A rental firm hires out driverless pallet trucks to food and packaging plants for weeks at a time. It needs a compact laser-guided autonomous forklift that finds its way without floor markings, fetches pallets from the floor, sets them on stands and conveyors, and goes to charge by itself. Crews change often and the trucks get knocked. Anyone on site must be able to take over and drive it by hand, walking with it. Worn parts are changed where the truck stands, with hand tools.

It works indoors on level but slightly uneven concrete, at 5 to 35 °C, and must satisfy ISO 3691-4. The pallets are 1,000 mm wide and 1,200 mm long. Each has two openings, 250 mm wide and 100 mm high, centred 250 mm either side of its middle, with no boards across the floor beneath. The firm's chargers give 75 A through two shoes, one above the other at 50 mm pitch, centred 160 mm above the floor.

The maker builds industrial trucks. It has sheet-metal, welding, machining and paint shops, and regular suppliers of castings, forgings, mouldings, gears, hydraulics, heat treatment and electronics.

| Target | Value |
|---|---|
| Rated load | 1,400 kg, 600 mm from the load face |
| Fork top, raised | at least 1,200 mm |
| Full lift, laden | within 15 s |
| Travel speed | 1.5 m/s |
| Supply, rated motor power | 24 V, 4.1 kW together |
| Length, hand control parked | up to 2,050 mm |
| Width, height | up to 1,000 mm, 2,500 mm |
| Mass with battery | up to 850 kg |
| Running time, 20 pallets/h, 100 m travel each | at least 5 h |
| Battery change on site | within 20 min |
| Build cost | up to EUR 30,000 |
| Volume | 200 a year |

**Design reasoning**

## Where 1,400 kg can stand

The load weighs 13.7 kN. A counterbalanced truck would carry it about 750 mm ahead of its front wheels. At the 850 kg limit its own centre would have to lie 1,400 × 750 / 850 = 1,235 mm behind them. With the forks that is over 2,500 mm before the body even ends, so it loses on length. Legs outside a 1,000 mm pallet lose on width. The pallets are open underneath, so I put the legs under the forks and keep the load between the wheels.

The drive wheel stands 1,258 mm ahead of the load rollers' pivots, and the load 1,090 mm behind the drive wheel. The rollers take 13.7 × 1,090 / 1,258 = 11.9 kN of it. With the truck's share I count on 14 kN, or 7 kN a leg.

## Legs thin enough to hide under a fork

The lowered fork top is at 88 mm, 12 mm under the top of the pallet's opening. That leaves 55 mm for a leg with 21 mm of ground clearance. Each leg is solid S355 bar, 110 × 55. Over the 920 mm from the upright to the rollers, 7 kN gives 6.4 kN·m, 116 MPa and about 6 mm of bend. A tube with a 6 mm wall would bend 10 mm.

Each leg ends in two 74 mm rollers on rockers that swing 5° either way, so both rollers carry on an uneven floor.

## Forks that straddle the legs

A fork is a folded 6 mm channel, 180 wide. Two 25 mm shanks run on inside it as ribs, one each side of the leg, down to 21 mm above the floor. Just beyond the heel this section sees 6.87 kN × 590 mm = 4.05 kN·m over 54,000 mm³, or 75 MPa. Where the ribs have ended, 570 mm from the tip, the bare channel sees 1.0 kN·m over 11,500 mm³, or about 90 MPa.

The shanks are worst between the two carriage bars, where they are 51 mm deep. The load's 6.87 kN × 697 mm = 4.8 kN·m at the lower bar's middle has fallen to 3.9 kN·m at its top edge; over 21,700 mm³ that is 180 MPa. This ignores the guide plates, which stiffen the inner shanks. Fork arms should bear three times their load without bending for good. That is 3 × 180 = 540 MPa, and S355 of this thickness yields at 345 MPa. The shanks are therefore cut from S690, at the price of dearer plate and preheated welds.

## Lifting 1,250 mm under a 2,500 mm ceiling

A ram acting directly on the carriage needs the full stroke. Standing on the foot tie it would reach past 2,700 mm. One central ram of 625 mm stroke with two chains over sheaves doubles the travel, and its head tops out at 2,002 mm. A single mast stage, 1,725 mm high, is enough.

Load and carriage weigh about 15 kN, so the ram needs 30 kN. On a 50 mm bore that is 153 bar. The relief valve opens at 185 bar, or 36.3 kN. At full lift the sheaves' axis stands 707 mm above the gland; taken as free at the top, the 35 mm rod buckles at 76 kN. A 6 l/min pump moves it at 51 mm/s, so a full lift takes 12.3 s. The pump motor is rated 2.2 kW.

The load hangs 787 mm behind the chains. Carriage rollers 332 mm apart therefore carry 13.7 × 787 / 332 = 32 kN a pair, and about 17 kN each with the carriage. The uprights are rolled mast channel; 17 kN × 0.332 m over 103,000 mm³ is 55 MPa.

## One wheel that drives and steers

Two driven wheels could steer by speed difference, but they need a second motor, gearbox and inverter. The cost limit decides for one steered wheel.

An upright 1.5 kW motor turns with the wheel. Gears of 17:63 and 7:45 give 23.8 to 1, and 3,000 rpm on a 230 mm wheel gives 1.5 m/s. The rated 105 N·m is 910 N at the floor. Rolling 2,160 kg at 2 % takes 425 N.

Turning the tyre on the spot needs about 0.7 × 5.5 kN × 0.023 m = 89 N·m. The 400 W steering servo gives 230 N·m through its 40:1 gearbox and a 20:108 gear pair. A four-point slewing ring carries the unit. Two castors steady the body; rigid ones could lift the drive wheel off a hollow floor, so they are sprung.

## Seeing over the mast and around the feet

The navigation lidar looks out from 2,184 to 2,235 mm, above the raised ram head and most people. Two safety scanners sit in slots at the front corners. They miss a strip close to the bumper and the flanks. A pressure-sensitive edge runs round the body there, and speed is held to 0.1 m/s when starting, docking and pivoting. Eyes in the fork tips watch the way in, and flaps at the heels tell when a pallet is home. Two beams can miss a person between or beside them, so a further safety scanner must watch the whole width behind forks and load. Its place, from which it sees past a tall load, has to be worked out, and it adds to the cost.

For hand driving, a short tiller turns an angle sensor. It allows travel only when tilted, and a pad on its head stops the truck from pinning the operator. It is too short to keep a walker's feet clear of the bumper, so its stem must be longer and also tilt further down, or the grip would rise towards the walker's shoulders; how much of each has to be worked out together with the grip's height and the room under the screen.

## Five hours on one charge

Per pallet, 50 m laden at 425 N and 50 m empty at 150 N take 41 kJ at 70 % efficiency. Lifting 15 kN by 1.25 m takes 34 kJ at 55 %. Twenty an hour, plus 0.22 kW for control, is 0.64 kWh. The 24 V, 210 Ah lithium iron phosphate battery gives 4 kWh at 80 % depth, or 6.3 h. Lead-acid of that size weighs about 170 kg against 60 kg, and would take the truck past 850 kg.

## Making 200 a year

Nearly everything structural is laser-cut plate or sawn bar, welded in jigs: S235 for the body, S355 for legs, uprights, carriage and forks, but S690 for the fork shanks. This needs no stamping dies. The bevel gear case is the exception. Milled from solid it starts as a 22 kg block, so it is sand-cast in ductile iron, with draft from its open face, and then machined. The tiller head is printed in PA12; moulds at perhaps EUR 25,000 would add EUR 125 to each of the first year's trucks. Motors, bevel set, bearings, wheels, power unit, sensors and controllers are bought.

The drive plate carries the slewing ring's seat, which the frame's long seams would distort. It is milled bare, then takes only the short welds of its castor posts, steering stops and pinion guard, and is bolted into the welded frame with eight M12 screws. The seat's flatness after those welds is to be tested.

## Moving and fixed leads

The fork cables run in an energy chain of 42 mm radius beside the cylinder; only its leads and one end bracket are in the model yet. Motor leads make slack loops about the steering axis. The pressure hose has one bend of 75 mm radius. Tower cables drop through the screen housing into a duct on the left upright.

## Assembly and changes on site

The chassis is welded and painted, then gets its drive plate, electronics, rollers and castors. The cylinder goes in from behind. The drive unit is raised from below, and its motor comes from above. The carriage is lowered into the channels, then stops and chains follow. Power unit, skirt, bumper, tiller, screen and tower come next, battery and cover last.

In service the cover comes off with four screws while the tiller stays. Once its plug and front clamp are off, the battery slides out forwards. It weighs 60 kg, so a small hoist must take it by its two eyes once they clear the tiller beam, 220 mm out, while the drive plate still carries it. The traction motor's 168 mm flange lifts through the slewing ring's 172 mm bore.

## Check against the brief

The added scanner, the longer tiller and the rest of the energy chain are still missing from the model that follows, and it cannot be released without them.

- Rated load: stresses as above; overload and stability to be tested.
- Fork height: met, 1,338 mm.
- Lift time: 12.3 s calculated, to be tested laden.
- Speed: 1.5 m/s by gearing, to be tested laden.
- Supply and power: met, 24 V and 1.5 + 2.2 + 0.4 = 4.1 kW.
- Length, width, height: met, 1,837, 900 and 2,238 mm. Pulled down, the tiller reaches about 70 mm past the bumper.
- Mass: to be weighed. The specification aims at 680 kg; my sum of the parts is nearer 760 kg.
- Running time: 6.3 h estimated, to be tested.
- Pallet openings: met, 35 mm free each side and 12 mm above.
- Stands and conveyors: not shown. The legs stay on the floor under the pallet, so each stand or conveyor must leave them room 82 mm high, 634 mm wide over both and 896 mm deep. The firm has yet to say whether its own do.
- Finding its way, fetching pallets and going to charge unaided: not shown by the model; the guidance has to be tested with its software.
- Charger: met on height and pitch. The strips lie 21 mm behind the bumper's front, so the shoes must reach over it; contact and current to be tested.
- Battery change, changing worn parts with hand tools, knocks and 5 to 35 °C: to be tested.
- Hand driving and ISO 3691-4: missed until the added scanner and the longer tiller are in; then to be tested.
- Build cost: not costed; parts, labour and the added scanner must be priced before release. The single drive, untooled weldments and printed tiller head serve it.
- Volume: the processes suit 200 a year.

Weak spots: with a tall load raised, the common centre lies about 1.5 m up and 160 mm inside the tipping line, so the truck leans onto a castor stop at roughly 6°. Speed is therefore held to 0.3 m/s with the forks up. This stays open: whether the truck keeps upright when it brakes and turns at that speed has to be worked out before the stability test. Of the parts worked out above, the lift rod has the thinnest margin: it buckles at 76 / 36.3 = 2.1 times the force at which the relief valve opens. The fixed fork spread does not enter 800 mm pallets.

design.py (build123d, millimetres) builds the pieces and their assembly, and ends with product, the parts list, where each made piece names the folder of its shop programs. Its other words: bodies: what moves as one, the first standing still; joins: how the copies of a body hold; joints: a tree, each at 0 in the pose drawn; stops: copies that meet at the end of a range; loops: pins that close a linkage; couples: gears, screws, belts and cables; rolls: how it runs on the floor; cables: drawn only; order: each copy with the way it comes from, and how far; show: about six seconds of the product at work; along: threaded on before the wire is fixed; carries: the load of its use; yearly: how many are made in a year; spec: the ratings, loads, sizes and flows of such a product; drives: what moves each axis; tools: tool points with their payload; unit: two parts of one bought reducer or screw. Part 1 of 5:

FILE: design.py
"""Laser-guided autonomous pallet stacker, 1400 kg. x to the right, y from the orange cover toward the forks, z up."""
import math
from functools import cache

from build123d import *


# Body
HALF = 400                      # half the body's width
WALL = 6                        # side panels and bulkhead
INNER = HALF - WALL
BACK = 347                      # the bulkhead's front face
PLATE_Z, PLATE_T, LEDGE = 335, 30, 3   # drive plate, and how far the skirt stands proud of it
PLATE_GAP, PLATE_CORNER = 1.5, 8       # it is bolted in, clear of the frame's walls and seams
BEARER_W, BEARER_L, BEARER_PITCH, BEARER_X, BEARER_Y = 30, 220, 180, 240, 205   # its bearers, two on the bulkhead and one on each side panel
BAY_Z = PLATE_Z + PLATE_T       # floor of the equipment bay
NOSE_Y, CORNER = -72, 60        # skirt front and its 45 degree corners
SKIRT_Z, SKIRT_T = 66, 5
SLOT_Z, SLOT_X, SLOT_Y = (157, 213), 235, 56   # scanner slots
COVER_T, COVER_GAP, RETURN, CREASE_Z, SLOPE = 2, 1.5, 14, 900, 19
DECK_Z, DECK_T = 975, 3
RAIL_W, RAIL_T, RAIL_Y, LIP_Y = 30, 10, (244, BACK - 15), 253
DECK_SCREW_X = (-370, -125, 125, 370)
INFILL_W, INFILL_SCREW_X, POST_HOLE = 82, (-25, 25), 52   # behind the tiller, so that the cover pulls off past it
COVER_PINS = [(-300, 18), (130, 18)]
VENT_X, VENT_H = [(-247, -37), (-21, 84)], 6        # air gaps along the cover's foot
HEM_Y, HEM_Z, NOTCH_Z = (130, 240), 55, 74          # a side panel's lower edge, and the notch ahead of it
CONTROL_Y, CONTROL_X, DISCONNECT_X, DISCONNECT_PITCH = 285, (-350, -280, -210), 334, 56
ANTENNA_X, ANTENNA_UP = -16, 205                    # along the slope
SKIRT_LUG_X, SKIRT_LUG_T, SKIRT_SCREW_Y, SKIRT_SCREW_DX = 260, 12, 48, 25
SCANNER_X, SCANNER_Y, SCANNER_Z, SCANNER_PITCH = 335, -2, 112, 40
BAFFLE_Z, BAFFLE_T = (146, 320), 3                  # closes each slot behind its scanner
CONTACT_Z, CONTACT_PITCH, CONTACT_SCREW_X = 160, 50, 24
BLOCK_W, BLOCK_H, BLOCK_T, STRIP_W, STRIP_H, STRIP_T = 200, 96, 24, 180, 28, 6
GROOVE_W, GROOVE_H, GROOVE_X, BLOCK_THREAD = 8, 5, 27, 16.5
PILLAR_D, PILLAR_L, PILLAR_HOLE, PILLAR_FLANGE, PILLAR_FLANGE_T = 16, BLOCK_T + 0.05, 16.2, 20, 8   # longer than the block is thick, so that no plastic is clamped
LUG_T, DISC_SPRING_T = 2, 2                         # cable lug, and DIN 6796 washer pressed flat
BLOCK_SCREWS = [(x, z) for x in (-75, 75) for z in (-38, 38)]
BUMPER_X, BUMPER_Y, BUMPER_Z, BUMPER_R, BUMPER_END = 404, -77, 58, 60, 300   # the inside of the bumper's steel loop
BUMPER_H, BUMPER_T, EDGE_RAIL_T, EDGE_DEPTH = 25, 6, 8, 32   # the loop, and on it the safety edge's rail and rubber
TAB_X, TAB_Y, TAB_W, TAB_T, TAB_REACH, TAB_HOLE = (-200, 200), (85, 262), 25, 12, 20, 11   # the loop's tabs in front and at the sides
BUMPER_LUG_T, BUMPER_LUG_H, BUMPER_THREAD = 20, 36, 16
EDGE_SCREW_X, EDGE_SCREW_Y, EDGE_LEAD_Y, EDGE_LEAD_HOLE = (-300, -100, 100, 300), (20, 125, 230), 287, 10
CABLE_WAY, CABLE_WAY_D = (-178, 58), 44             # through the drive plate
GROMMETS = [(-296, 900), (-78, 940)]                # through the bulkhead

# Legs and wheels
TRACK = 250                     # half the track of legs and forks, for open pallets 1000 wide
LEG_W, LEG_Z, LEG_TOP, LEG_END, TIE_W, CHEEK_T, CHEEK_Y = 110, 21, 76, 1295, 100, 12, (1180, 1520)
BOGIE_Y, BOGIE_ARM, BOGIE_SWING, ROCKER_T, ROCKER_H, BUSH_D = 1398, 55, 5, 12, 40, 23   # each pair of rollers rocks, so that it shares its load
ROLLER_Y, ROLLER_D, ROLLER_W, AXLE_D, AXLE_END_D, SHIM_T = (BOGIE_Y - BOGIE_ARM, BOGIE_Y + BOGIE_ARM), 74, 70, 20, 12, 1   # fully rocked, a roller stays 3 under the lowered fork
ROCKER_X = LEG_W / 2 - SHIM_T - 0.2 - ROCKER_T      # from a leg's middle to the inside of its rockers
CASTOR_X, CASTOR_Y, CASTOR_H, CASTOR_D, TRAIL, CASTOR_PITCH, PAD_T = 280, 190, 160, 100, 35, 84, 10

# Mast
MAST_X, MAST_Y, MAST_TOP, MAST_LUG_Y, MAST_LUG_Z = 274, BACK + WALL, 1725, 463, 1611
CHANNEL_D, CHANNEL_W, CHANNEL_T = 125, 52, 18       # mast section with an 89 track, drawn with an even wall
TRACK_Y = MAST_Y + CHANNEL_D / 2
END_STOP_W, END_STOP_T, END_STOP_H, END_SCREW_Z, OVERRUN = 30, 20, 42, (11, 31), 8   # the stops behind the uprights, and the carriage's way to them
CROSS_Y, CROSS_T, CROSS_Z, CROSS_H, CROSS_END_T, CROSS_END_Y = 305, 15, 1655, 70, 20, 405
MAST_SWITCH_Y, MAST_SWITCH_Z = TRACK_Y + 15, (135, 1688)
DUCT_W, DUCT_D, DUCT_Y, DUCT_Z = 30, 40, 440, (960, 1556)
LIFT = 1250                     # all that one stage of this height gives

# Carriage and forks
FORK_W, FORK_H, FORK_T, FORK_R, FORK_TOP, FORK_L, TIP_L, TIP_W = 180, 60, 6, 8, 88, 1150, 204, 120
SHANK_Y, SHANK_T, HEEL_Y, HEEL_T, HEEL_H = 507, 25, 564, 10, 220
RIB_Z, RIB_END = 21, 1130                           # a fork is deeper from its heel to here
TOE_Y, HEEL_END, HEEL_R, HEEL_FACE = 470, 640, 30, 527   # a shank's heel; the heel plate stands back, so that the flap has room between the shanks
SHANK_X = FORK_W / 2 - FORK_T - SHANK_T             # from a fork's middle to the inside of its shanks
TIP_Y = HEEL_Y + FORK_L - TIP_L
TIP_ANGLE = math.degrees(math.atan((FORK_W - TIP_W) / 2 / TIP_L))
SHAFT_Y, SHAFT_Z, SHAFT_D = 585, 483, 35
LOAD_Y, LOAD_CENTRE = 630, 600                      # a pallet is home just short of the shanks' heads
BAR_H, BAR_T, BAR_Z = 80, 20, (120, 335)
GUIDE_X, GUIDE_T, GUIDE_Z, GUIDE_D, STUB_D = 211, 20, (123, 455), 88.4, 45   # 17 kN on each roller at the rated load, 740 MPa on its track
FINGER_GAP = 27                                     # between the carriage and the bulkhead's edge, ISO 13854
STUB_END, GUIDE_FACE, TREAD_X, STUB_SCREWS = 34.5, 43, (11.5, 41.5), [(-18, 0), (18, 0)]
EYE_Y, EYE_PITCH, FLAP_Z, FLAP_PITCH = 90, 30, 190, 70   # fork-tip eye and heel switch
FLAP_OUT, FLAP_L, FLAP_TAIL, FLAP_T, FLAP_ANGLE = 20, 186, 22, 6, 30   # the flap stands 20 ahead of the shanks' heads, and folds to 8 behind their faces, which stop the pallet
LEAD_X, LEAD_Y, NOOK_X = SHANK_X - 2.2, 512, 72     # the tip eye's lead, through the blade and along under it
LOOP_X, LOOP_Y, LOOP_W, LOOP_TOP, LOOP_HOLE_Z, LOOP_HOLE_D, LOOP_HOLE_PCD = -78, 368, 30, 1033, 1018, 4, 14
LOOP_CLAMP_Z = 992
LOOP_R, LOOP_LEAD_D = 42, 8                         # the energy chain's radius, and the chain-rated cables in it
LOOP_SCREWS = [(LOOP_X + x, LOOP_CLAMP_Z) for x in (-7, 7)]
JUNCTION_X, JUNCTION_UP, JUNCTION_PITCH, WIRE_X, WIRE_Y, WIRE_PITCH = -92, 55, 90, -115, 462, 90

# Lift cylinder and chains
RAM_Y, BORE, BARREL_D, ROD_D, STROKE = 398, 50, 60, 35, LIFT / 2   # the chains rise 27 behind screen and crossmember, clear of fingers by ISO 13854
WELD_ROOT_D, WELD_ANGLE = BORE + 2, 35              # barrel and base form a V, welded through onto the base's spigot: 42 MPa at 185 bar
WELD_BEVEL = (BARREL_D - WELD_ROOT_D) / 2 * math.tan(math.radians(WELD_ANGLE))
ROD_END_D, ROD_LEAD_ANGLE = 32, 20                  # the rod's ends, which lead the wiper and the gland on
ROD_LEAD = (ROD_D - ROD_END_D) / 2 / math.tan(math.radians(ROD_LEAD_ANGLE))
SEAT_Z, SEAT_T, BASE_H, PORT_Z, PISTON_Z, PISTON_H = 447, 20, 40, 467, 495, 46
PORT_D, PORT_PITCH, PORT_CORE, PORT_DEPTH, PORT_FACE, PORT_SPOT = 16.66, 1.337, 15.3, 15, 26, 28   # G3/8, spot-faced for a bonded seal
OIL_WAY, SPANNER_D, SPANNER_DEPTH, SPANNER_Z = 14, 6, 4, 17
BARREL_TOP, COLLAR_TOP, GLAND_TOP, GLAND_THREAD, GLAND_PITCH = 1180, 1200, 1238, 54, 1.5
COLLAR_SEAT, COLLAR_LAP, MOUTH_D, MOUTH_L, MOUTH_ANGLE = 59, 30, 52, 15, 15   # the collar's seat, the gland's seat and the seal's lead-in are turned true to the bore
GLAND_THREAD_Z, LAND_Z, BREATHER_D, BREATHER_Z = (-18, -4), 12, 3, 8   # the room above the piston breathes through the gland
ROD_Z, RAM_PIN_Z, CAP_Z, CAP_H, EYE_T = (516, 1263), (528, 1254), 1245, 26, 15
SHEAVE_Z, SHEAVE_W, SHEAVE_PIN, CHAIN_R, CHAIN_T = 1320, 25, 25, 45, 12
SHEAVE_BEARING_D, SHEAVE_BEARING_W, SHEAVE_HUB, SNAP_D, SNAP_T = 47, 30, 21.5, 45.2, 1.5   # SL04 5005 and its snap rings
CHAIN_X = EYE_T / 2 + SHIM_T + SHEAVE_BEARING_W / 2
PIN_END, PIN_THREAD, CHAIN_GUARD_T, CHAIN_GUARD_W = CHAIN_X + SHEAVE_BEARING_W / 2 + 4.5, 12, 3, 45
CHAIN_GUARD_Z = (CAP_Z - SHEAVE_Z, CHAIN_R + CHAIN_T / 2 + 3 + CHAIN_GUARD_T)   # from the sheave pin; it stands 3 over the chains
ANCHOR_Z, ANCHOR_T, ANCHOR_W, ANCHOR_CHEEK_T, ANCHOR_L, ANCHOR_NUT_H = 1060, 25, 76, 12, 90, 10.8
TENON_Y, TENON_PLAY, TENON_RIM = (-51, -27), 0.4, 12   # the lug's tenons, from the cylinder's axis, and the cheek round each
ANCHOR_CHEEK_W, ANCHOR_CHEEK_Z = 52, (860, 940, 1100)   # a cheek's foot, knee and top
SADDLE_D, SADDLE_Y = BARREL_D + 0.5, -15            # the lug cradles the barrel from the front
STRAP_Z, STRAP_W, STRAP_T, STRAP_END, STRAP_SCREW_Y = 960, 20, 3, -28, -18   # and a strap holds it from behind
ANCHOR_UP = 30                  # how far the live anchors, which set the chains, stand out of their block
CHAIN_BLOCK_Z, END_STOP_Z = BAR_Z[1] + BAR_H - ANCHOR_T, BAR_Z[1] + BAR_H + LIFT + OVERRUN
HOSE_D, HOSE_R, ELBOW_X, ELBOW_DROP = 13, 75, 82, 18   # EN 857 1SC DN6, 225 bar, at its least bend radius

# Steered drive, about the steering axis
STEER_Y, WHEEL_D, WHEEL_W, WHEEL_PILOT, WHEEL_PCD, WEB_X = 140, 230, 70, 70, 98, (-18, -6)
AXLE_Z = WHEEL_D / 2
SPUR_M, PINION_TEETH, GEAR_TEETH, BEVEL_TEETH = 2, 17, 63, (7, 45)
OFFSET = SPUR_M * (PINION_TEETH + GEAR_TEETH) / 2
CASE_X, CASE_R, CHAMBER_D, CHAMBER_X, COVER_PCD = (40, 120), 90, 146, 66, 163
SPUR_Z, SPUR_H, POCKET_Z, GEAR_Z, GEAR_W = 237, 39, 244, 247, 19
TAPERS = {   # ISO 355: overall width, width of the cone and of the cup, the cup's smallest bore, and its angle
    "Pinion bearing": (15.25, 14, 12, 37.3, 13), "Inner wheel bearing": (19.75, 18, 16, 65.7, 14), "Outer wheel bearing": (17.25, 16, 14, 50, 14)}
PINION_BEARING_W, CONE_W, CUP_W = TAPERS["Pinion bearing"][:3]
PINION_Z, CUP_SPACER = 202.5, 13   # the bevel pinion's two bearings stand back to back; the two cases clamp their cups, from here up
PINION_TOP, PINION_SPACER = PINION_Z + 2 * CUP_W + CUP_SPACER, CUP_SPACER + 2 * (PINION_BEARING_W - CONE_W)
CONE_Z = (PINION_Z + CUP_W - PINION_BEARING_W, PINION_TOP - CUP_W + PINION_BEARING_W)   # the cones' outer faces
CUP_SHIM = 0.5                  # behind the wheel shaft's cups and under the pinion's lower cone: these shims set the mesh and the shaft's play
INNER_BEARING_X, CROWN_X, OUTER_BEARING_X, HUB_X = 51, 87, 114, (-20, 36)
HUB_BORE, SEAL_TRACK, SEAL_W, SEAL_THROAT = 32, 39.9, 7, 46   # the inner cone passes clear of the seal's track; the seal goes in last, from outside, against a shoulder
SEAL_LEAD_D, SEAL_LEAD_ANGLE = 36.8, 25             # the lead-in of DIN 3760
SEAL_LEAD = (SEAL_TRACK - SEAL_LEAD_D) / 2 / math.tan(math.radians(SEAL_LEAD_ANGLE))
SPUR_X, FILLER_X, FILLER_Z, DRAIN_AT = (-163, 158), -160, 255, (0, -58)   # gear oil stands to the filler's lower edge, and wets 3 of the spur gear's width
SUMP_X, SUMP_W, SUMP_R, SUMP_SLOT, BREATHER_X = (-148, -42), 44, 12, 12, -144   # a still chamber, which holds all the oil that the gears can throw; the breather stands on its lid
RING_M, RING_TEETH, STEER_TEETH, STEER_ANGLE, RING_T = 3, 108, 20, 160, 20
RING_Z = SPUR_Z + SPUR_H
STEER_PINION_Z, MESH_ANGLE, GUARD_R, GUARD_T = RING_Z + 3, 180 / STEER_TEETH, 40, 3
END_WASHER_D, END_WASHER_T, END_WASHER_SINK = 28, 4, 4.5   # under the steering pinion, sunk to clear the spur case
MOTOR_Z, MOTOR_D, MOTOR_H, MOTOR_SPIGOT, BRAKE_H = RING_Z + RING_T - 2, 140, 190, 70, 45
MOTOR_FLANGE, MOTOR_FLANGE_T, MOTOR_PCD = 168, 8, 156   # screwed down from the bay; it lifts out through the slewing ring
SLEW_D, SLEW_RACE, SLEW_H, SLEW_SINK, GEARBOX_BOSS, GEARBOX_PCD = 270, 218, 36, 3, 60, 104
LONG_SCREWS = [(x, y) for x in (59, 108) for y in (-75, 75)]
SHORT_SCREWS = [(-60, -60), (-60, 60), (0, -85), (0, 85)]
RING_DOWELS, CASE_DOWEL, CASE_DRAFT = [(-28, -72), (0, 130)], (OFFSET, 80), 1.2
CASE_CLAMP_D, CASE_CLAMPS = 6.8, [(CASE_X[1], y * COVER_PCD / 2, 0) for y in (-1, 1)]   # two of the cover's holes run through the wall, to hold the case on the mill
HOME_R, HOME_ANGLE, STOP_R, STOP_D, STOP_ANGLE = 148, -35, 186, 30, 102
SHAFT_COLLAR, SHAFT_THREAD, COVER_THREAD, CASE_THREAD, DOWEL_DEPTH, RELIEF_DEPTH = 48, 24, 18, 27, 12, 22
HEAD_SINK, HEAD_SINK_Z, HOME_MARK, PINION_ROOM, GEAR_ROOM = 17.5, 7, (12.5, 6), 52, SPUR_M * GEAR_TEETH + 10
BACKLASH = 0.06                 # of the module, on each gear

# Tiller
TILLER_Y, PIVOT_Z, GRIP_Z, GRIP_X, BAR_D = 83, 1008, 1277, 216, 20
BEAM_Z, BEAM_T, BEAM_W, BEAM_SCREW_X, BEAM_SCREW_DY, HORN_X = 836, 10, 120, 376, 35, -200
HOUSING_D, HOUSING_H, POST_STACK, TURN_PIN_Z, TURN_STOP = 88, 56, 50, 912, (31, -12)
POST_D, POST_BORE, POST_TOP, CLEVIS_T, CLEVIS_IN, STEM_W, STEM_T, STEM_Y = 44, 14, 957, 5, 63.6, 60, 3, (-17, 21)
TILT, GAS_LOW, GAS_HIGH = 60, (-37, -30), (3, 132)  # the gas spring's eyes, from the pivot
TAIL, TILT_R, TILT_PIN, TILT_PLAY = 38, 25, 10, 0.2  # a pin in the stem's tail runs in arcs of the clevis
ZONE_AT, ZONE_HOLE, ZONE_GAP = (8.5, 15), 8, 0.7    # a switch in the stem sees the clevis only from 10 to 50 degrees, between two holes
FLARE = [(STEM_Y[0] - 18, 62), (STEM_Y[0], 146)]
HEAD_X, HEAD_Y, HEAD_Z, HEAD_T = 62, (-48, 49), (-34, 28), 3
HEAD_SCREWS = [(x, z) for x in (-53, 53) for z in (-22, 17)]
BUTTON_X, BUTTON_Z, CREEP_Y, THROTTLE_LEAD = (-24, 0, 24), -14, 34, (-18, -12)
BELLY_X, BELLY_AT, BELLY_STROKE, BELLY_SOCKET = 38.5, (-28, 14), 4, 12   # the head's front and upper edge are a pad on two switches, at 45 degrees
SHELL_Y, MODULE_Z, MODULE_T = HEAD_Y[0] + HEAD_T + BELLY_STROKE, (-26, -4), 10   # the head behind that pad

# Screen
SCREEN_X, SCREEN_Y, SCREEN_Z, SCREEN_W, SCREEN_H, SCREEN_D = -174, 259, 1491, 357, 240, 61
GLASS_W, GLASS_H, VESA, SCREEN_BAR_PITCH, SCREEN_SCREW_X = 307, 207, 75, 160, (-110, 90)
BACK_T = 3
DROP_X, DROP_Y, SCREEN_EXIT = -32, 283, (-150, 85)  # where the tower's cables drop in and where they leave

# Lidar tower
TOWER_Y, COLUMN, SHELF_Z, SHELF_T, TOWER_TOP, TOP_T, FOOT_BAR, GUSSET_X = 190, 110, 1722, 8, 2090, 5, 40, 55
TOWER_SCREW_X, COLUMN_EXIT_Z = (-72, -48, 48, 72), 1765
LEVEL_Z, LEVEL_T, LEVEL_SCREWS = 2101, 6, [(0, -70), (-45, 72), (45, 72)]
LIDAR_D, LIDAR_SCREWS = 97, [(x, y) for x in (-42, 42) for y in (-40, 40)]
CAMERA_Y, CAMERA_PITCH = 51, 56

# Equipment bay
BATTERY_X, BATTERY_W, BATTERY_D, BATTERY_H, CLAMP_PITCH, CLAMP_HOLE, CLAMP_T = 267, 235, 237, 440, 140, 24, 4
CLAMP_PLAY, PLUG_Z, PLUG_W, PLUG_H, PLUG_L = 1, 275, 72, 42, 75
PLUG_PIN_X, PLUG_PIN_D, PLUG_PIN_L = 16, 10, 25   # its two pins spread their sprung sockets, which hold it
CHARGE_SOCKET, CHARGE_SOCKET_W, CHARGE_SOCKET_H = (68, 375), 50, 32   # on the battery's back, reached through the bulkhead
PUMP_X, PUMP_Y, PUMP_Z, PUMP_H, PUMP_PITCH, FLANGE_PITCH, RELAY_AT = -322, 278, 575, 70, 50, 102, (79, -70)
RELAY_UP, RELAY_COIL, RELAY_MIRROR, RELAY_STUD, THERMAL_UP = 70, 14, 31, 48, 100   # the contactor on the pump motor, its terminals, and the motor's thermal switch
PANEL_X, PANEL_Z, PANEL_T = (-215, 140), (380, 915), 6
PANEL_Y = BACK - PANEL_T
PANEL_SCREWS = [(x, z) for x in (-208, 133) for z in (387, 685)] + [(-75, 908)]
UNITS = {   # on the electronics plate: x, z, width, height, depth, sockets in a row, rows
    "Traction controller": (35, 600, 180, 150, 65, 6, 2), "Steering drive": (-155, 600, 96, 140, 36, 2, 3), "Branch fuses": (-81, 600, 44, 140, 40, 2, 4),
    "Safety controller": (-150, 742, 110, 96, 50, 6, 4), "Ethernet switch": (-55, 742, 60, 96, 45, 2, 3),
    "Converter": (25, 742, 80, 96, 40, 2, 2), "Inertial sensor": (102, 742, 45, 70, 25, 1, 1),
    "Vehicle computer": (35, 853, 190, 106, 55, 7, 2), "Fuse": (-85, 415, 110, 56, 28, 2, 1), "Pump fuse": (-85, 495, 110, 56, 28, 2, 1),
    "Main contactor": (53, 455, 56, 110, 48, 2, 3), "Charge contactor": (108, 455, 48, 110, 48, 2, 2)}
BOARD_X, BOARD_Z, BOARD_W, BOARD_H, BOARD_T, BOARD_LIFT = -145, 853, 120, 90, 1.6, 9
BOARD_HOLES = [(x * (BOARD_W / 2 - 5), y * (BOARD_H / 2 - 5)) for x in (-1, 1) for y in (-1, 1)]
BOARD_PLUGS = {f"J{n}": (-40 + 20 * (k % 5), 36 if k < 5 else -36) for k, n in enumerate((1, 8, 3, 4, 5, 6, 7, 2, 9, 10))}

# Fits and keys
PIN_FIT = 0.02                  # a reamed hole is so much under a pressed pin, or over a free one
BUSH_FIT = 0.04                 # a pin is so much under the size of its wrapped bush: f7, as ISO 3547 asks
SEAT_FIT, HEAVY_FIT = 0.015, 0.03   # a seat is so much under a ball bearing, and under a roller bearing
KEYS = {   # DIN 6885: width, height, length, the shaft, the depth in it and in the hub, and the key's middle along the shaft
    "Wheel key": (10, 8, 50, HUB_BORE, 5, 3.3, 8.5), "Crown key": (12, 8, 22, 40, 5, 3.3, 100.5), "Gear key": (6, 6, 20, 18, 3.5, 2.8, GEAR_Z + 7 - AXLE_Z),
    "Motor key": (5, 5, 16, 14, 3, 2.3, GEAR_Z + 9.5 - MOTOR_Z), "Steering key": (6, 6, 32, 20, 3.5, 2.8, STEER_PINION_Z + 22.5 - BAY_Z)}
SHAFT_SEATS = [(HUB_BORE - PIN_FIT, HUB_X[0] + 1, HUB_X[1]), (SEAL_TRACK, HUB_X[1] + SEAL_LEAD, INNER_BEARING_X), (40.02, INNER_BEARING_X + 1, INNER_BEARING_X + 19.75),
               (40.06, CROWN_X, OUTER_BEARING_X - 0.2), (30.02, OUTER_BEARING_X - 0.2, OUTER_BEARING_X + 17)]   # of the wheel shaft: diameter, from, to
INNER_SEAT, PINION_SEAT, SEAL_SEAT, INNER_RELIEF, PINION_RELIEF = 80 - HEAVY_FIT, 47 - HEAVY_FIT, 52, 72, 43
GEARBOX_SEAT, SLEW_SEAT, RACE_SEAT, MOTOR_SEAT, STUB_SEAT = GEARBOX_BOSS + 0.05, SLEW_D + 0.1, SLEW_RACE + 0.1, MOTOR_SPIGOT + 0.04, STUB_D + 0.05

PITCH = {3: 0.5, 4: 0.7, 5: 0.8, 6: 1, 8: 1.25, 10: 1.5, 12: 1.75}
CLEAR = {3: 3.4, 4: 4.5, 5: 5.5, 6: 6.6, 8: 9, 10: 11, 12: 13.5}
RIGHT, LEFT, REAR, FRONT, UP, DOWN = (1, 0, 0), (-1, 0, 0), (0, 1, 0), (0, -1, 0), (0, 0, 1), (0, 0, -1)
SIDES = (-1, 1)
CUT = Mode.SUBTRACT


def polar(r, angle):
    return r * math.cos(math.radians(angle)), r * math.sin(math.radians(angle))


def circle_of(pcd, count, first=0.0):
    return [polar(pcd / 2, first + k * 360 / count) for k in range(count)]


def square_of(pitch):
    return [(x * pitch / 2, y * pitch / 2) for x in SIDES for y in SIDES]


def swung(point, angle):
    """A point (y, z), turned about x."""
    return tuple(Vector(*point).rotate(Axis.Z, angle))[:2]


def level(points, z):
    return [(x, y, z) for x, y in points]


def upright(points, y):
    return [(x, y, z) for x, z in points]


def slope_at(z):
    """The y and z at which the cover's slope is so high."""
    return (z - CREASE_Z) / math.tan(math.radians(SLOPE)), z


def on_slope(x, up):
    return SLOPE_PLANE.from_local_coords((x, up, 0))


def unit_holes(name):
    _, _, w, h, *_ = UNITS[name]
    return [(x, s * (h / 2 - 5.5)) for x in ((-w / 2 + 10, w / 2 - 10) if w > 150 else (0,)) for s in SIDES]


def unit_sockets(name):
    _, _, w, h, _, across, rows = UNITS[name]
    return [((k + 0.5) * w / across - w / 2, (0.5 - (j + 0.5) / rows) * (h - 22)) for j in range(rows) for k in range(across)]


SLEW_INNER, SLEW_OUTER = circle_of(192, 8, 22.5), circle_of(246, 8, 22.5)
MOTOR_SCREWS, BRAKE_SCREWS, ENCODER_SCREWS = circle_of(MOTOR_PCD, 4, 30), circle_of(108, 3, 90), circle_of(66, 2)
COVER_SCREWS, GEARBOX_SCREWS, CLAMPING_HOLES = circle_of(COVER_PCD, 6), circle_of(GEARBOX_PCD, 4, 45), circle_of(270, 4, 45)
HOUSING_SCREWS, CLEVIS_SCREWS, SENSOR_SCREWS, RIM_SCREWS = circle_of(104, 4, 45), circle_of(30, 3, 90), circle_of(68, 2), circle_of(WHEEL_PCD, 6)
GEARBOX_AT = polar(RING_M * (RING_TEETH + STEER_TEETH) / 2, STEER_ANGLE)
GEARBOX_HOLES = [(GEARBOX_AT[0] + x, GEARBOX_AT[1] + y) for x, y in circle_of(GEARBOX_PCD, 4, 45 + STEER_ANGLE)]
SLOPE_PLANE = Plane((0, 0, CREASE_Z), RIGHT, (0, *polar(1, 90 + SLOPE)))   # its y runs up the slope
POST_UP, INWARD = TILLER_Y / math.cos(math.radians(SLOPE)), tuple(-SLOPE_PLANE.z_dir)
BELLY_OUT, BELLY_IN = (0, *polar(1, 135)), (0, *polar(1, -45))
SKIRT_SCREWS = [(s * SKIRT_LUG_X + k * SKIRT_SCREW_DX, SKIRT_SCREW_Y) for s in SIDES for k in SIDES]
UNIT_SCREWS = [(UNITS[name][0] + x, UNITS[name][1] + z) for name in UNITS for x, z in unit_holes(name)]
BEARERS = [Pos(s * (INNER - BEARER_W / 2), BEARER_Y) * Rot(0, 0, 90) for s in SIDES] + [Pos(s * BEARER_X, BACK - BEARER_W / 2) for s in SIDES]
BEARER_SCREWS = [tuple((place * Pos(s * BEARER_PITCH / 2, 0)).position)[:2] for place in BEARERS for s in SIDES]
EDGE_SCREWS = [((x, BUMPER_Y, 0), FRONT) for x in EDGE_SCREW_X] + [((s * BUMPER_X, y, 0), (s, 0, 0)) for s in SIDES for y in EDGE_SCREW_Y]   # each with the way it goes in
SPUR_OUTLINE = [(SPUR_X[0], -32, 12), (-100, -98, 40), (115, -98, 15), (SPUR_X[1], -45, 40), (SPUR_X[1], 45, 40), (115, 98, 15), (15, 98, 11), (15, STOP_R + 8, 4),
                (-15, STOP_R + 8, 4), (-15, 98, 11), (-100, 98, 40), (SPUR_X[0], 32, 12)]


# Features

def at(point, way=UP, across=None):
    """A place: its z along way, its x along across."""
    return Location(Plane(point, across or (REAR if abs(way[0]) > 0.9 else RIGHT), way))


def outline(corners, plane=Plane.XY):
    """A sketch through corners (u, v) or (u, v, radius)."""
    with BuildSketch(plane) as sketch:
        Polygon(*[c[:2] for c in corners], align=None)
        for u, v, *radius in corners:
            if radius:
                fillet(sketch.vertices().sort_by_distance((u, v, 0))[0], radius[0])
    return sketch.sketch


def oblong(u0, u1, v0, v1, radius=0.0):
    return [(u, v, radius) if radius else (u, v) for u, v in ((u0, v0), (u1, v0), (u1, v1), (u0, v1))]


def mirrored(half):
    return half + [(-u, *rest) for u, *rest in reversed(half)]


def plate(corners, thickness, plane=Plane.XY, mode=Mode.ADD):
    extrude(outline(corners, plane), thickness, dir=plane.z_dir, mode=mode)


def block(x0, x1, y0, y1, z0, z1, radius=0.0, mode=Mode.ADD):
    plate(oblong(x0, x1, y0, y1, radius), z1 - z0, Plane.XY.offset(z0), mode)


def folded(path, thickness, radius, plane, length):
    """Sheet along path, which lies to the right of it, bent at each corner with that inside radius."""
    ways = [(Vector(*b) - Vector(*a)).normalized() for a, b in zip(path, path[1:])]
    near, far = [], []
    for point, a, b in zip(path, ways[:1] + ways, ways + ways[-1:]):
        back = Vector(*point) + Vector(a.Y + b.Y, -a.X - b.X) * (thickness / (1 + a.dot(b)))
        turn = a.cross(b).Z
        radii = [(), ()] if abs(turn) < 1e-6 else [(radius,), (radius + thickness,)][::1 if turn > 0 else -1]
        near.append((*point, *radii[0]))
        far.append((back.X, back.Y, *radii[1]))
    plate(near + far[::-1], length, plane)


def turned(profile, place=Location(), mode=Mode.ADD):
    """Revolves corners (diameter, z) or (diameter, z, chamfer) about the z of a place."""
    points = [Vector(d / 2, z) for d, z, *_ in profile]
    corners = []
    for k, (_, _, *edge) in enumerate(profile):
        here, beside = points[k], (points[k - 1], points[(k + 1) % len(points)])
        corners += [here + (p - here).normalized() * edge[0] for p in beside] if edge else [here]
    revolve(place * outline([(c.X, c.Y) for c in corners], Plane.XZ), Axis.Z.located(place), mode=mode)


def ring(bore, outside, z0, z1, edge=0.0):
    e = (edge,) if edge else ()
    turned([(bore, z0, *e), (outside, z0, *e), (outside, z1, *e), (bore, z1, *e)])


def pegs(d, points, way, length, mode=Mode.ADD):
    with Locations(*[at(p, way) for p in points]):
        Cylinder(d / 2, length, align=(Align.CENTER, Align.CENTER, Align.MIN), mode=mode)


def holes(d, points, way, depth):
    pegs(d, points, way, depth, CUT)


def drilled(d, points, way, depth):
    """Blind holes that end in the drill's point."""
    for p in points:
        turned([(0, 0), (d, 0), (d, depth), (0, depth + 0.3 * d)], at(p, way), CUT)


def tapped(d, points, way, depth, pitch=None):
    """Blind threads, drilled three pitches deeper."""
    pitch = pitch or PITCH[d]
    core, end = round(d - pitch + 0.01, 1), depth + 3 * pitch
    for p in points:
        turned([(0, 0), (d, 0), (d, depth), (core, depth), (core, end), (0, end + 0.3 * core)], at(p, way), CUT)


def countersunk(d, points, way, depth):
    """For ISO 10642 heads."""
    head = round(2.24 * d, 1)
    for p in points:
        turned([(0, 0), (head, 0), (CLEAR[d], (head - CLEAR[d]) / 2), (CLEAR[d], depth), (0, depth)], at(p, way), CUT)


def hexagon(flats, z0, z1, mode=Mode.ADD):
    plate(circle_of(flats / math.cos(math.pi / 6), 6), z1 - z0, Plane.XY.offset(z0), mode)


def key_outline(name):
    """On the floor of its seat, on the +x side of a shaft along z."""
    width, _, length, shaft, depth, _, middle = KEYS[name]
    with BuildSketch(Plane((shaft / 2 - depth, 0, middle), UP, RIGHT)) as sketch:
        SlotOverall(length, width)
    return sketch.sketch


def key_seat(name):
    extrude(key_outline(name), KEYS[name][1], mode=CUT)


def keyway(name, z0, z1):
    width, _, _, shaft, _, depth, _ = KEYS[name]
    block(0, shaft / 2 + depth, -width / 2, width / 2, z0, z1, mode=CUT)


def keyed_bore(name, fit, z0, z1):
    d = KEYS[name][3] + fit
    turned([(0, z0), (d + 1, z0), (d, z0 + 0.5), (d, z1 - 0.5), (d + 1, z1), (0, z1)], mode=CUT)
    keyway(name, z0, z1)


def teeth(module, count, z0, z1):
    """An involute spur gear of 20 degrees, with a tooth on +x."""
    pitch = module * count / 2
    base, root, tip = pitch * math.cos(math.radians(20)), pitch - 1.25 * module, pitch + module
    involute = lambda r: math.tan(a := math.acos(min(base / r, 1))) - a
    half = lambda r: math.degrees((math.pi / 2 - BACKLASH) / count + involute(pitch) - involute(r))
    low = max(base, root)
    radii = [low + (tip - low) * (k / 5) ** 1.5 for k in range(6)]
    edges = []
    for k in range(count):
        mid, after = 360 * k / count, 360 * (k + 1) / count
        for s in SIDES:
            edges.append(Edge.make_spline([Vector(*polar(r, mid + s * half(r))) for r in radii]))
            if low > root:
                edges.append(Edge.make_line(polar(root, mid + s * half(low)), polar(low, mid + s * half(low))))
        edges.append(Edge.make_three_point_arc(*[polar(tip, mid + s * half(tip)) for s in (-1, 0, 1)]))
        edges.append(Edge.make_three_point_arc(*[polar(root, a) for a in (mid + half(low), (mid + after) / 2, after - half(low))]))
    extrude(Pos(0, 0, z0) * Face(Wire.combine(edges)[0]), z1 - z0, dir=UP)


def box_section(w, h, wall, length):
    block(-w / 2, w / 2, -h / 2, h / 2, 0, length, 2 * wall)
    block(wall - w / 2, w / 2 - wall, wall - h / 2, h / 2 - wall, 0, length, wall, CUT)


# Chassis and mast: one weldment

@cache
def make_side_panel():
    gap, front = RETURN + COVER_GAP, NOSE_Y + CORNER
    knee = CREASE_Z + gap * math.tan(math.radians(SLOPE))
    with BuildPart() as p:
        plate([(front, NOTCH_Z), (HEM_Y[0], NOTCH_Z, 3), (HEM_Y[0], HEM_Z, 3), (HEM_Y[1], HEM_Z, 3), (HEM_Y[1], SKIRT_Z, 3), (BACK, SKIRT_Z), (BACK, DECK_Z),
               slope_at(DECK_Z), (gap, knee), (gap, BAY_Z), (front, BAY_Z), (front, SLOT_Z[1]), (SLOT_Y, SLOT_Z[1], 3), (SLOT_Y, SLOT_Z[0], 3),
               (front, SLOT_Z[0])], WALL, Plane.YZ.offset(-WALL / 2))
    return p.part


@cache
def make_bulkhead():
    edge, foot = HALF - WALL / 2, TRACK + LEG_W / 2 + 8
    with BuildPart() as p:
        plate(mirrored([(foot, LEG_Z, 3), (foot, 74, 6), (edge, 74), (edge, DECK_Z)]), WALL, Plane.XZ.offset(-WALL))
        holes(40, [(0, 0, PORT_Z)], REAR, WALL)
        holes(36, upright(GROMMETS, 0), REAR, WALL)
        holes(CLEAR[10], [(PUMP_X + s * PUMP_PITCH / 2, 0, PUMP_Z + PUMP_H / 2) for s in SIDES], REAR, WALL)
        holes(6, upright(PANEL_SCREWS, 0), REAR, WALL)
        holes(6, [(BATTERY_X + s * CLAMP_PITCH / 2, 0, BAY_Z + BATTERY_H + CLAMP_PLAY + CLAMP_HOLE) for s in SIDES], REAR, WALL)
        with BuildSketch(Plane.XZ):
            with Locations((BATTERY_X + CHARGE_SOCKET[0], BAY_Z + CHARGE_SOCKET[1])):
                RectangleRounded(CHARGE_SOCKET_W + 6, CHARGE_SOCKET_H + 6, 6)
        extrude(amount=-WALL, mode=CUT)
    return p.part


@cache
def make_drive_plate():
    """Its origin lies on the steering axis, on the underside. It is milled by itself, and bolted into the welded frame."""
    about = lambda points, z=0: [(x, y - STEER_Y, z) for x, y in points]
    nose, back, knee = NOSE_Y + LEDGE - STEER_Y, BACK - PLATE_GAP - STEER_Y, HALF - CORNER - LEDGE * math.tan(math.radians(22.5))
    edge = INNER - PLATE_GAP
    with BuildPart() as p:
        plate(mirrored([(knee, nose, 10), (edge, nose + edge - knee), (edge, back - PLATE_CORNER), (edge - PLATE_CORNER, back)]), PLATE_T)
        holes(12, about(BEARER_SCREWS), UP, PLATE_T)
        holes(SLEW_RACE - 2, [(0, 0, 0)], UP, PLATE_T)
        holes(SLEW_SEAT, [(0, 0, 0)], UP, SLEW_SINK)
        holes(GEARBOX_SEAT, [(*GEARBOX_AT, 0)], UP, PLATE_T)
        holes(CABLE_WAY_D, about([CABLE_WAY]), UP, PLATE_T)
        holes(CLEAR[10], level(SLEW_OUTER, 0), UP, PLATE_T)
        countersunk(10, about(SKIRT_SCREWS, PLATE_T), DOWN, PLATE_T)   # the battery slides out over them
        tapped(8, level(GEARBOX_HOLES, PLATE_T), DOWN, 18)
        tapped(6, about([(BATTERY_X + s * CLAMP_PITCH / 2, BACK - BATTERY_D - CLAMP_HOLE) for s in SIDES], PLATE_T), DOWN, 12)
        holes(12, [(*polar(HOME_R, HOME_ANGLE), 0)], UP, PLATE_T)
        holes(8 - PIN_FIT, about(COVER_PINS), UP, PLATE_T)
    return p.part


@cache
def make_plate_bearer():
    with BuildPart() as p:
        block(-BEARER_L / 2, BEARER_L / 2, -BEARER_W / 2, BEARER_W / 2, -BEARER_W, 0)
        holes(CLEAR[12], [(s * BEARER_PITCH / 2, 0, 0) for s in SIDES], DOWN, BEARER_W)
    return p.part


@cache
def make_leg():
    with BuildPart() as p:
        block(-LEG_W / 2, LEG_W / 2, 0, LEG_END - MAST_Y, 0, LEG_TOP - LEG_Z)
    return p.part


@cache
def make_leg_nose():
    with BuildPart() as p:
        block(-LEG_W / 2, LEG_W / 2, -20, 0, -40, 0)
    return p.part


@cache
def make_foot_tie():
    with BuildPart() as p:
        block(LEG_W / 2 - TRACK, TRACK - LEG_W / 2, 0, TIE_W, 0, LEG_TOP - LEG_Z)
        tapped(6, [(WIRE_X + s * WIRE_PITCH / 2, TIE_W / 2 + 15, LEG_TOP - LEG_Z) for s in SIDES], DOWN, 12)
    return p.part


@cache
def make_roller_cheek():
    """The lowered fork rests on its hump, clear of the rollers. The axles pass through its two wide holes, whose rims end the bogie's swing."""
    (y0, y1), rest, swing, low = CHEEK_Y, FORK_TOP - FORK_T, BOGIE_ARM * math.radians(BOGIE_SWING), (ROLLER_D - ROCKER_H) / 2
    with BuildPart() as p:
        plate([(y0, LEG_Z + 6, 3), (LEG_END, LEG_Z + 6, 10), (LEG_END + 25, low, 10), (y1 - 40, low, 10), (y1 + 6, 28, 3), (y1 + 6, LEG_TOP, 8),
               (BOGIE_Y + 30, LEG_TOP, 6), (BOGIE_Y + 20, rest, 6), (BOGIE_Y - 20, rest, 6), (BOGIE_Y - 30, LEG_TOP, 6),
               (LEG_END + 15, LEG_TOP, 10), (LEG_END, LEG_TOP - 6, 10), (y0, LEG_TOP - 6, 3)], CHEEK_T, Plane.YZ.offset(-CHEEK_T / 2))
        holes(round(AXLE_END_D + 2 * swing, 1), [(-CHEEK_T / 2, y, ROLLER_D / 2) for y in ROLLER_Y], RIGHT, CHEEK_T)
        holes(AXLE_D + PIN_FIT, [(-CHEEK_T / 2, BOGIE_Y, ROLLER_D / 2)], RIGHT, CHEEK_T)
        holes(6, [(0, BOGIE_Y, rest)], DOWN, rest - ROLLER_D / 2)
    return p.part


def channel(rear):
    """A mast channel along z: the back of its web on x = 0, open toward -x. The stop's screws go into the web's edge on the side rear."""
    inside = CHANNEL_D / 2 - CHANNEL_T
    block(-CHANNEL_W, 0, -CHANNEL_D / 2, CHANNEL_D / 2, 0, MAST_TOP - LEG_TOP)
    block(-CHANNEL_W, -CHANNEL_T, -inside, inside, 0, MAST_TOP - LEG_TOP, mode=CUT)
    tapped(10, [(-CHANNEL_T / 2, rear * CHANNEL_D / 2, END_STOP_Z + z - LEG_TOP) for z in END_SCREW_Z], (0, -rear, 0), 24)


@cache
def make_right_upright():
    with BuildPart() as p:
        channel(1)
    return p.part


@cache
def make_left_upright():
    with BuildPart() as p:
        channel(-1)
        holes(12, [(0, TRACK_Y - MAST_SWITCH_Y, z - LEG_TOP) for z in MAST_SWITCH_Z], LEFT, CHANNEL_T)
    return p.part


@cache
def make_mast_stop():
    """Catches the carriage's upper bar, and holds against the relief valve; turned over, it serves the left."""
    with BuildPart() as p:
        block(-END_STOP_W, 0, 0, END_STOP_T, -END_STOP_H / 2, END_STOP_H / 2)
        holes(CLEAR[10], [(-CHANNEL_T / 2, 0, z - END_STOP_H / 2) for z in END_SCREW_Z], REAR, END_STOP_T)
    return p.part


@cache
def make_crossmember():
    with BuildPart() as p:
        plate(oblong(-MAST_X - CROSS_END_T, MAST_X + CROSS_END_T, 0, CROSS_H), CROSS_T, Plane.XZ.offset(-CROSS_T))
        countersunk(8, [(x, CROSS_T, SHELF_Z - FOOT_BAR / 2 - CROSS_Z) for x in TOWER_SCREW_X], FRONT, CROSS_T)   # no head stands out toward the chains
    return p.part


@cache
def make_crossmember_end():
    with BuildPart() as p:
        block(-CROSS_END_T / 2, CROSS_END_T / 2, 0, CROSS_END_Y - CROSS_Y - CROSS_T, 0, CROSS_H)
    return p.part


@cache
def make_mast_lug():
    with BuildPart() as p:
        plate([(0, 0), (-47, 0, 4), (-47, 70, 4), (0, 70)], WALL, Plane.XZ)
        holes(8.5, [(-37, 0, 17), (-37, 0, 55)], FRONT, WALL)
    return p.part


@cache
def make_cable_duct():
    with BuildPart() as p:
        box_section(DUCT_W, DUCT_D, 2, DUCT_Z[1] - DUCT_Z[0])
    return p.part


@cache
def make_screen_bar():
    with BuildPart() as p:
        block(-20, 20, 0, MAST_Y - SCREEN_Y - SCREEN_D, -100, 100)
        holes(8, [(0, 0, s * SCREEN_BAR_PITCH / 2) for s in SIDES], REAR, MAST_Y - SCREEN_Y - SCREEN_D)
    return p.part


@cache
def make_loop_bracket():
    left, right = LOOP_X - LOOP_W / 2, LOOP_X + LOOP_W / 2
    with BuildPart() as p:
        plate([(left, DECK_Z), (right, DECK_Z), (right, LOOP_TOP, 4), (left, LOOP_TOP, 4)], WALL, Plane.XZ.offset(-WALL))
        holes(LOOP_HOLE_D, [(LOOP_X + x, 0, LOOP_HOLE_Z + z) for x, z in circle_of(LOOP_HOLE_PCD, 4)], REAR, WALL)
        countersunk(5, upright(LOOP_SCREWS, 0), REAR, WALL)
    return p.part


@cache
def make_cylinder_post():
    with BuildPart() as p:
        box_section(50, 50, 5, SEAT_Z - SEAT_T - LEG_TOP)
    return p.part


@cache
def make_cylinder_seat():
    with BuildPart() as p:
        plate([(-40, MAST_Y - RAM_Y), (40, MAST_Y - RAM_Y), (40, 31, 8), (-40, 31, 8)], SEAT_T)
        holes(30.5, [(0, 0, 0)], UP, SEAT_T)
        holes(8, [(40, 0, SEAT_T / 2)], LEFT, 40)
    return p.part


@cache
def make_anchor_cheek():
    """About the cylinder's axis. The lug's tenon bears on the top of its window, and the chains pull in the plane of its seams on the bulkhead: 48 MPa at the rated load."""
    (foot, knee, top), (y0, y1), wall = ANCHOR_CHEEK_Z, TENON_Y, MAST_Y - RAM_Y
    nose, back, chin = y0 - TENON_RIM, wall + ANCHOR_CHEEK_W, ANCHOR_Z - TENON_RIM
    with BuildPart() as p:
        plate([(wall, foot), (wall + 12, foot, 4), (back, knee, 30), (back, DECK_Z + 25, 60), (y1 + TENON_RIM, top, 8), (nose, top, 8), (nose, chin, 20), (wall, DECK_Z + 25, 40)],
              ANCHOR_CHEEK_T, Plane.YZ.offset(-ANCHOR_CHEEK_T / 2))
        block(-ANCHOR_CHEEK_T, ANCHOR_CHEEK_T, y0, y1, ANCHOR_Z - TENON_PLAY, ANCHOR_Z + ANCHOR_T, mode=CUT)
        holes(CLEAR[5], [(-ANCHOR_CHEEK_T / 2, STRAP_SCREW_Y, STRAP_Z)], RIGHT, ANCHOR_CHEEK_T)
    return p.part


@cache
def make_anchor_lug():
    """About the cylinder, which is laid into it from behind. Its tenons go through the cheeks, so that no seam carries the chains' pull."""
    w, end = ANCHOR_W / 2, ANCHOR_W / 2 + ANCHOR_CHEEK_T
    with BuildPart() as p:
        plate(mirrored([(w, -CHAIN_R - 14, 3), (w, SADDLE_Y, 3)]), ANCHOR_T)
        block(-end, end, TENON_Y[0] + TENON_PLAY / 2, TENON_Y[1] - TENON_PLAY / 2, 0, ANCHOR_T)
        holes(SADDLE_D, [(0, 0, 0)], UP, ANCHOR_T)
        holes(12.5, [(s * CHAIN_X, -CHAIN_R, 0) for s in SIDES], UP, ANCHOR_T)
    return p.part

@cache
def make_cylinder_strap():
    """About the cylinder's axis; its legs lie between the anchor cheeks."""
    r = ANCHOR_W / 2
    with BuildPart() as p:
        with BuildSketch():
            with Locations((0, SADDLE_D / 2 + STRAP_T - ANCHOR_W)):
                SlotCenterToCenter(ANCHOR_W, ANCHOR_W, rotation=90)
                SlotCenterToCenter(ANCHOR_W, ANCHOR_W - 2 * STRAP_T, rotation=90, mode=CUT)
        extrude(amount=STRAP_W / 2, both=True)
        split(bisect_by=Plane.XZ.offset(-STRAP_END), keep=Keep.BOTTOM)
        holes(5, [(-r, STRAP_SCREW_Y, 0)], RIGHT, ANCHOR_W)
    return p.part


@cache
def make_castor_post():
    with BuildPart() as p:
        box_section(60, 60, 4, PLATE_Z - CASTOR_H - PAD_T)
    return p.part


@cache
def make_castor_pad():
    with BuildPart() as p:
        block(-55, 55, -55, 55, 0, PAD_T, 8)
        holes(8, level(square_of(CASTOR_PITCH), 0), UP, PAD_T)
        holes(12.5, [(0, 0, 0)], UP, PAD_T)
    return p.part


@cache
def make_steering_stop():
    with BuildPart() as p:
        pegs(STOP_D, [(0, 0, 0)], DOWN, PLATE_Z - SPUR_Z - 10)
    return p.part


@cache
def make_nip_guard():
    """Round the steering pinion, up to 5 from the gear's teeth."""
    r = GUARD_R
    with BuildPart() as p:
        folded([(-27, -r), (r, -r), (r, r), (-27, r)], GUARD_T, GUARD_T, Plane.XY.offset(1), PLATE_Z - STEER_PINION_Z - 1)
    return p.part


@cache
def make_slot_baffle():
    """The right-hand one; turned over, it serves the left."""
    high = BAFFLE_Z[1] - BAFFLE_Z[0]
    with BuildPart() as p:
        folded([(SLOT_X - 6, NOSE_Y + SKIRT_T + 2), (SLOT_X - 6, SLOT_Y + 9), (INNER, SLOT_Y + 9)], BAFFLE_T, BAFFLE_T, Plane.XY.offset(-high / 2), high)
    return p.part


@cache
def make_bumper_lug():
    with BuildPart() as p:
        block(-BUMPER_LUG_T / 2, BUMPER_LUG_T / 2, -TAB_W / 2, TAB_W / 2, 0, BUMPER_LUG_H)
        tapped(8, [(0, 0, 0)], UP, BUMPER_THREAD)
    return p.part


def rail(screws_x):
    block(-INNER, INNER, -RAIL_W / 2, RAIL_W / 2, -RAIL_T, 0)
    holes(6, [(x, 0, 0) for x in screws_x], DOWN, RAIL_T)


@cache
def make_cover_rail():
    with BuildPart() as p:
        rail(DECK_SCREW_X + INFILL_SCREW_X)
    return p.part


@cache
def make_deck_rail():
    with BuildPart() as p:
        rail(DECK_SCREW_X)
    return p.part


@cache
def make_beam_ledge():
    with BuildPart() as p:
        plate([(INNER - BEAM_SCREW_X, -50), (INNER - BEAM_SCREW_X, 50), (-14, 50, 6), (-14, -50, 6)], BEAM_T, Plane.XY.offset(-BEAM_T))
        holes(8, [(0, s * BEAM_SCREW_DY, 0) for s in SIDES], DOWN, BEAM_T)
    return p.part


# Covers, skirt and bumper

@cache
def make_cover():
    """With its four screws out, it lifts off its two pins and pulls forward; tiller and deck stay."""
    top, flat, slot = DECK_Z + COVER_T, INNER - COVER_GAP, INFILL_W / 2 + 1
    with BuildPart() as p:
        folded([(30, BAY_Z), (0, BAY_Z), (0, CREASE_Z), slope_at(top), (LIP_Y, top)], COVER_T, COVER_T, Plane.YZ.offset(-flat), 2 * flat)
        folded([(HALF, RETURN), (HALF, 0), (-HALF, 0), (-HALF, RETURN)], COVER_T, COVER_T, Plane.XY.offset(BAY_Z + 7), CREASE_Z - BAY_Z - 13)
        block(-64, 64, 15, 40, BAY_Z, BAY_Z + COVER_T, 4, CUT)   # clears the slewing ring's screws
        for x0, x1 in VENT_X:
            block(x0, x1, 0, 40, BAY_Z, BAY_Z + VENT_H, mode=CUT)
        plate(oblong(-slot, slot, POST_UP, BACK), 30, SLOPE_PLANE.offset(-25), CUT)   # for the infill
        holes(POST_HOLE, [on_slope(0, POST_UP)], INWARD, COVER_T)
        holes(5, [on_slope(x, 19) for x in (-11, 11)], INWARD, COVER_T)
        holes(9, level(COVER_PINS, BAY_Z), UP, COVER_T)
        holes(7.5, [(x, RAIL_Y[0], top) for x in DECK_SCREW_X], DOWN, COVER_T)
    return p.part


@cache
def make_cover_infill():
    top, (_, *toe) = DECK_Z + DECK_T, on_slope(0, POST_UP + 1)
    with BuildPart() as p:
        folded([toe, slope_at(top), (LIP_Y, top)], DECK_T, DECK_T, Plane.YZ.offset(-INFILL_W / 2), INFILL_W)
        holes(POST_HOLE, [on_slope(0, POST_UP)], INWARD, DECK_T)
        holes(10.5, [on_slope(ANTENNA_X, ANTENNA_UP)], INWARD, DECK_T)
        holes(7.5, [(x, RAIL_Y[0], top) for x in INFILL_SCREW_X], DOWN, DECK_T)
    return p.part


@cache
def make_deck():
    with BuildPart() as p:
        block(-HALF, HALF, LIP_Y + 1, BACK - 0.5, 0, DECK_T, 2)
        holes(22.5, [(x, CONTROL_Y, 0) for x in CONTROL_X], UP, DECK_T)   # IEC 60947-5-1 control holes
        holes(30, [(DISCONNECT_X, CONTROL_Y, 0)], UP, DECK_T)
        holes(CLEAR[5], [(DISCONNECT_X + s * DISCONNECT_PITCH / 2, CONTROL_Y, 0) for s in SIDES], UP, DECK_T)
        holes(7.5, [(x, RAIL_Y[1], 0) for x in DECK_SCREW_X], UP, DECK_T)
    return p.part


@cache
def make_skirt():
    wing = (HALF - 4, NOSE_Y + CORNER - 4)
    with BuildPart() as p:
        folded(mirrored([wing, (HALF - CORNER, NOSE_Y)]), SKIRT_T, SKIRT_T, Plane.XY.offset(SKIRT_Z), PLATE_Z - SKIRT_Z)
        for s in SIDES:
            plate(oblong(s * SLOT_X, s * (HALF + 20), *SLOT_Z, 4), -NOSE_Y, Plane.XZ, CUT)
        holes(32, [(x * CONTACT_SCREW_X, NOSE_Y, CONTACT_Z + z * CONTACT_PITCH / 2) for x in SIDES for z in SIDES], REAR, SKIRT_T)
        holes(CLEAR[6], [(x, NOSE_Y, CONTACT_Z + z) for x, z in BLOCK_SCREWS], REAR, SKIRT_T)
    return p.part


@cache
def make_skirt_lug():
    with BuildPart() as p:
        plate([(-42, NOSE_Y + SKIRT_T), (42, NOSE_Y + SKIRT_T), (42, SKIRT_SCREW_Y + 18, 10), (-42, SKIRT_SCREW_Y + 18, 10)], SKIRT_LUG_T)
        holes(10, [(s * SKIRT_SCREW_DX, SKIRT_SCREW_Y, 0) for s in SIDES], UP, SKIRT_LUG_T)
    return p.part


@cache
def make_scanner_shelf():
    """About the right-hand scanner; turned over, it serves the left."""
    front = NOSE_Y + SKIRT_T - SCANNER_Y
    knee = HALF - CORNER - SKIRT_T * math.tan(math.radians(22.5)) - SCANNER_X
    with BuildPart() as p:
        plate([(-50, front), (knee, front, 8), (knee + 48, front + 48), (knee + 48, 46, 6), (-50, 46, 6)], SKIRT_T, Plane.XY.offset(-SKIRT_T / 2))
        holes(CLEAR[5], level(circle_of(SCANNER_PITCH, 2, 45), -SKIRT_T / 2), UP, SKIRT_T)
    return p.part


@cache
def make_contact_block():
    with BuildPart() as p:
        block(-BLOCK_W / 2, BLOCK_W / 2, -BLOCK_H / 2, BLOCK_H / 2, 0, BLOCK_T, 3)
        with BuildSketch(Plane.XY.offset(BLOCK_T)):   # a groove from each end, between the strips
            with Locations(*[(s * (GROOVE_X + BLOCK_W / 2), 0) for s in SIDES]):
                SlotOverall(BLOCK_W, GROOVE_W)
        extrude(amount=-GROOVE_H, mode=CUT)
        holes(PILLAR_HOLE, [(x * CONTACT_SCREW_X, y * CONTACT_PITCH / 2, 0) for x in SIDES for y in SIDES], UP, BLOCK_T)
        tapped(6, level(BLOCK_SCREWS, 0), UP, BLOCK_THREAD)
    return p.part


@cache
def make_contact_strip():
    with BuildPart() as p:
        block(-STRIP_W / 2, STRIP_W / 2, -STRIP_H / 2, STRIP_H / 2, 0, STRIP_T, 1.5)
        countersunk(8, [(s * CONTACT_SCREW_X, 0, STRIP_T) for s in SIDES], DOWN, STRIP_T)
    return p.part


@cache
def make_contact_pillar():
    """From the strip's back through the block; it carries both the current and the screw's pull."""
    top = PILLAR_L + PILLAR_FLANGE_T
    with BuildPart() as p:
        turned([(8.5, 0), (PILLAR_D, 0, 0.3), (PILLAR_D, PILLAR_L), (PILLAR_FLANGE, PILLAR_L), (PILLAR_FLANGE, top, 0.3), (8.5, top)])
    return p.part


def round_bumper(section):
    """Sweeps corners (outward, z), taken from the loop's inside, along the bumper."""
    with BuildLine(mode=Mode.PRIVATE) as path:
        FilletPolyline(*mirrored([(BUMPER_X, BUMPER_END), (BUMPER_X, BUMPER_Y)]), radius=BUMPER_R)
    sweep(outline(section, Plane((BUMPER_X, BUMPER_END, 0), RIGHT, FRONT)), path.line)


@cache
def make_bumper_loop():
    with BuildPart() as p:
        round_bumper(oblong(0, BUMPER_T, -BUMPER_H / 2, BUMPER_H / 2))
        for point, way in EDGE_SCREWS:
            holes(CLEAR[5], [point], way, BUMPER_T)
        holes(EDGE_LEAD_HOLE, [(-BUMPER_X, EDGE_LEAD_Y, 0)], LEFT, BUMPER_T)
    return p.part


@cache
def make_bumper_tab():
    """About its screw; +x looks outward."""
    with BuildPart() as p:
        block(-BUMPER_LUG_T / 2, TAB_REACH, -TAB_W / 2, TAB_W / 2, -TAB_T, 0)
        holes(TAB_HOLE, [(0, 0, 0)], DOWN, TAB_T)   # with room for the weldments' scatter
    return p.part


# Load rollers

@cache
def make_rocker():
    with BuildPart() as p:
        with BuildSketch(Plane.YZ):
            SlotCenterToCenter(2 * BOGIE_ARM + 10, ROCKER_H)
        extrude(amount=ROCKER_T / 2, both=True)
        holes(BUSH_D - PIN_FIT, [(-ROCKER_T / 2, 0, 0)], RIGHT, ROCKER_T)
        holes(AXLE_D + PIN_FIT, [(-ROCKER_T / 2, s * BOGIE_ARM, 0) for s in SIDES], RIGHT, ROCKER_T)
        holes(6, [(0, s * BOGIE_ARM, ROCKER_H / 2) for s in SIDES], DOWN, ROCKER_H / 2)
    return p.part


@cache
def make_rocker_pin():
    end, d = LEG_W / 2 + CHEEK_T, AXLE_D - BUSH_FIT
    with BuildPart() as p:
        turned([(0, -end), (d, -end, 1), (d, end, 1), (3.5, end), (0, end - 3)])
    return p.part


@cache
def make_roller_axle():
    end, step, d = LEG_W / 2 + CHEEK_T, ROCKER_X + ROCKER_T, AXLE_D - 0.01
    with BuildPart() as p:
        turned([(0, -end), (AXLE_END_D, -end, 1), (AXLE_END_D, -step), (d, -step, 1), (d, step, 1), (AXLE_END_D, step), (AXLE_END_D, end, 1), (3.5, end), (0, end - 3)])
    return p.part


@cache
def make_roller_spacer():
    with BuildPart() as p:
        ring(AXLE_D + 0.2, 27, 0, ROCKER_X - ROLLER_W / 2, 0.4)
    return p.part
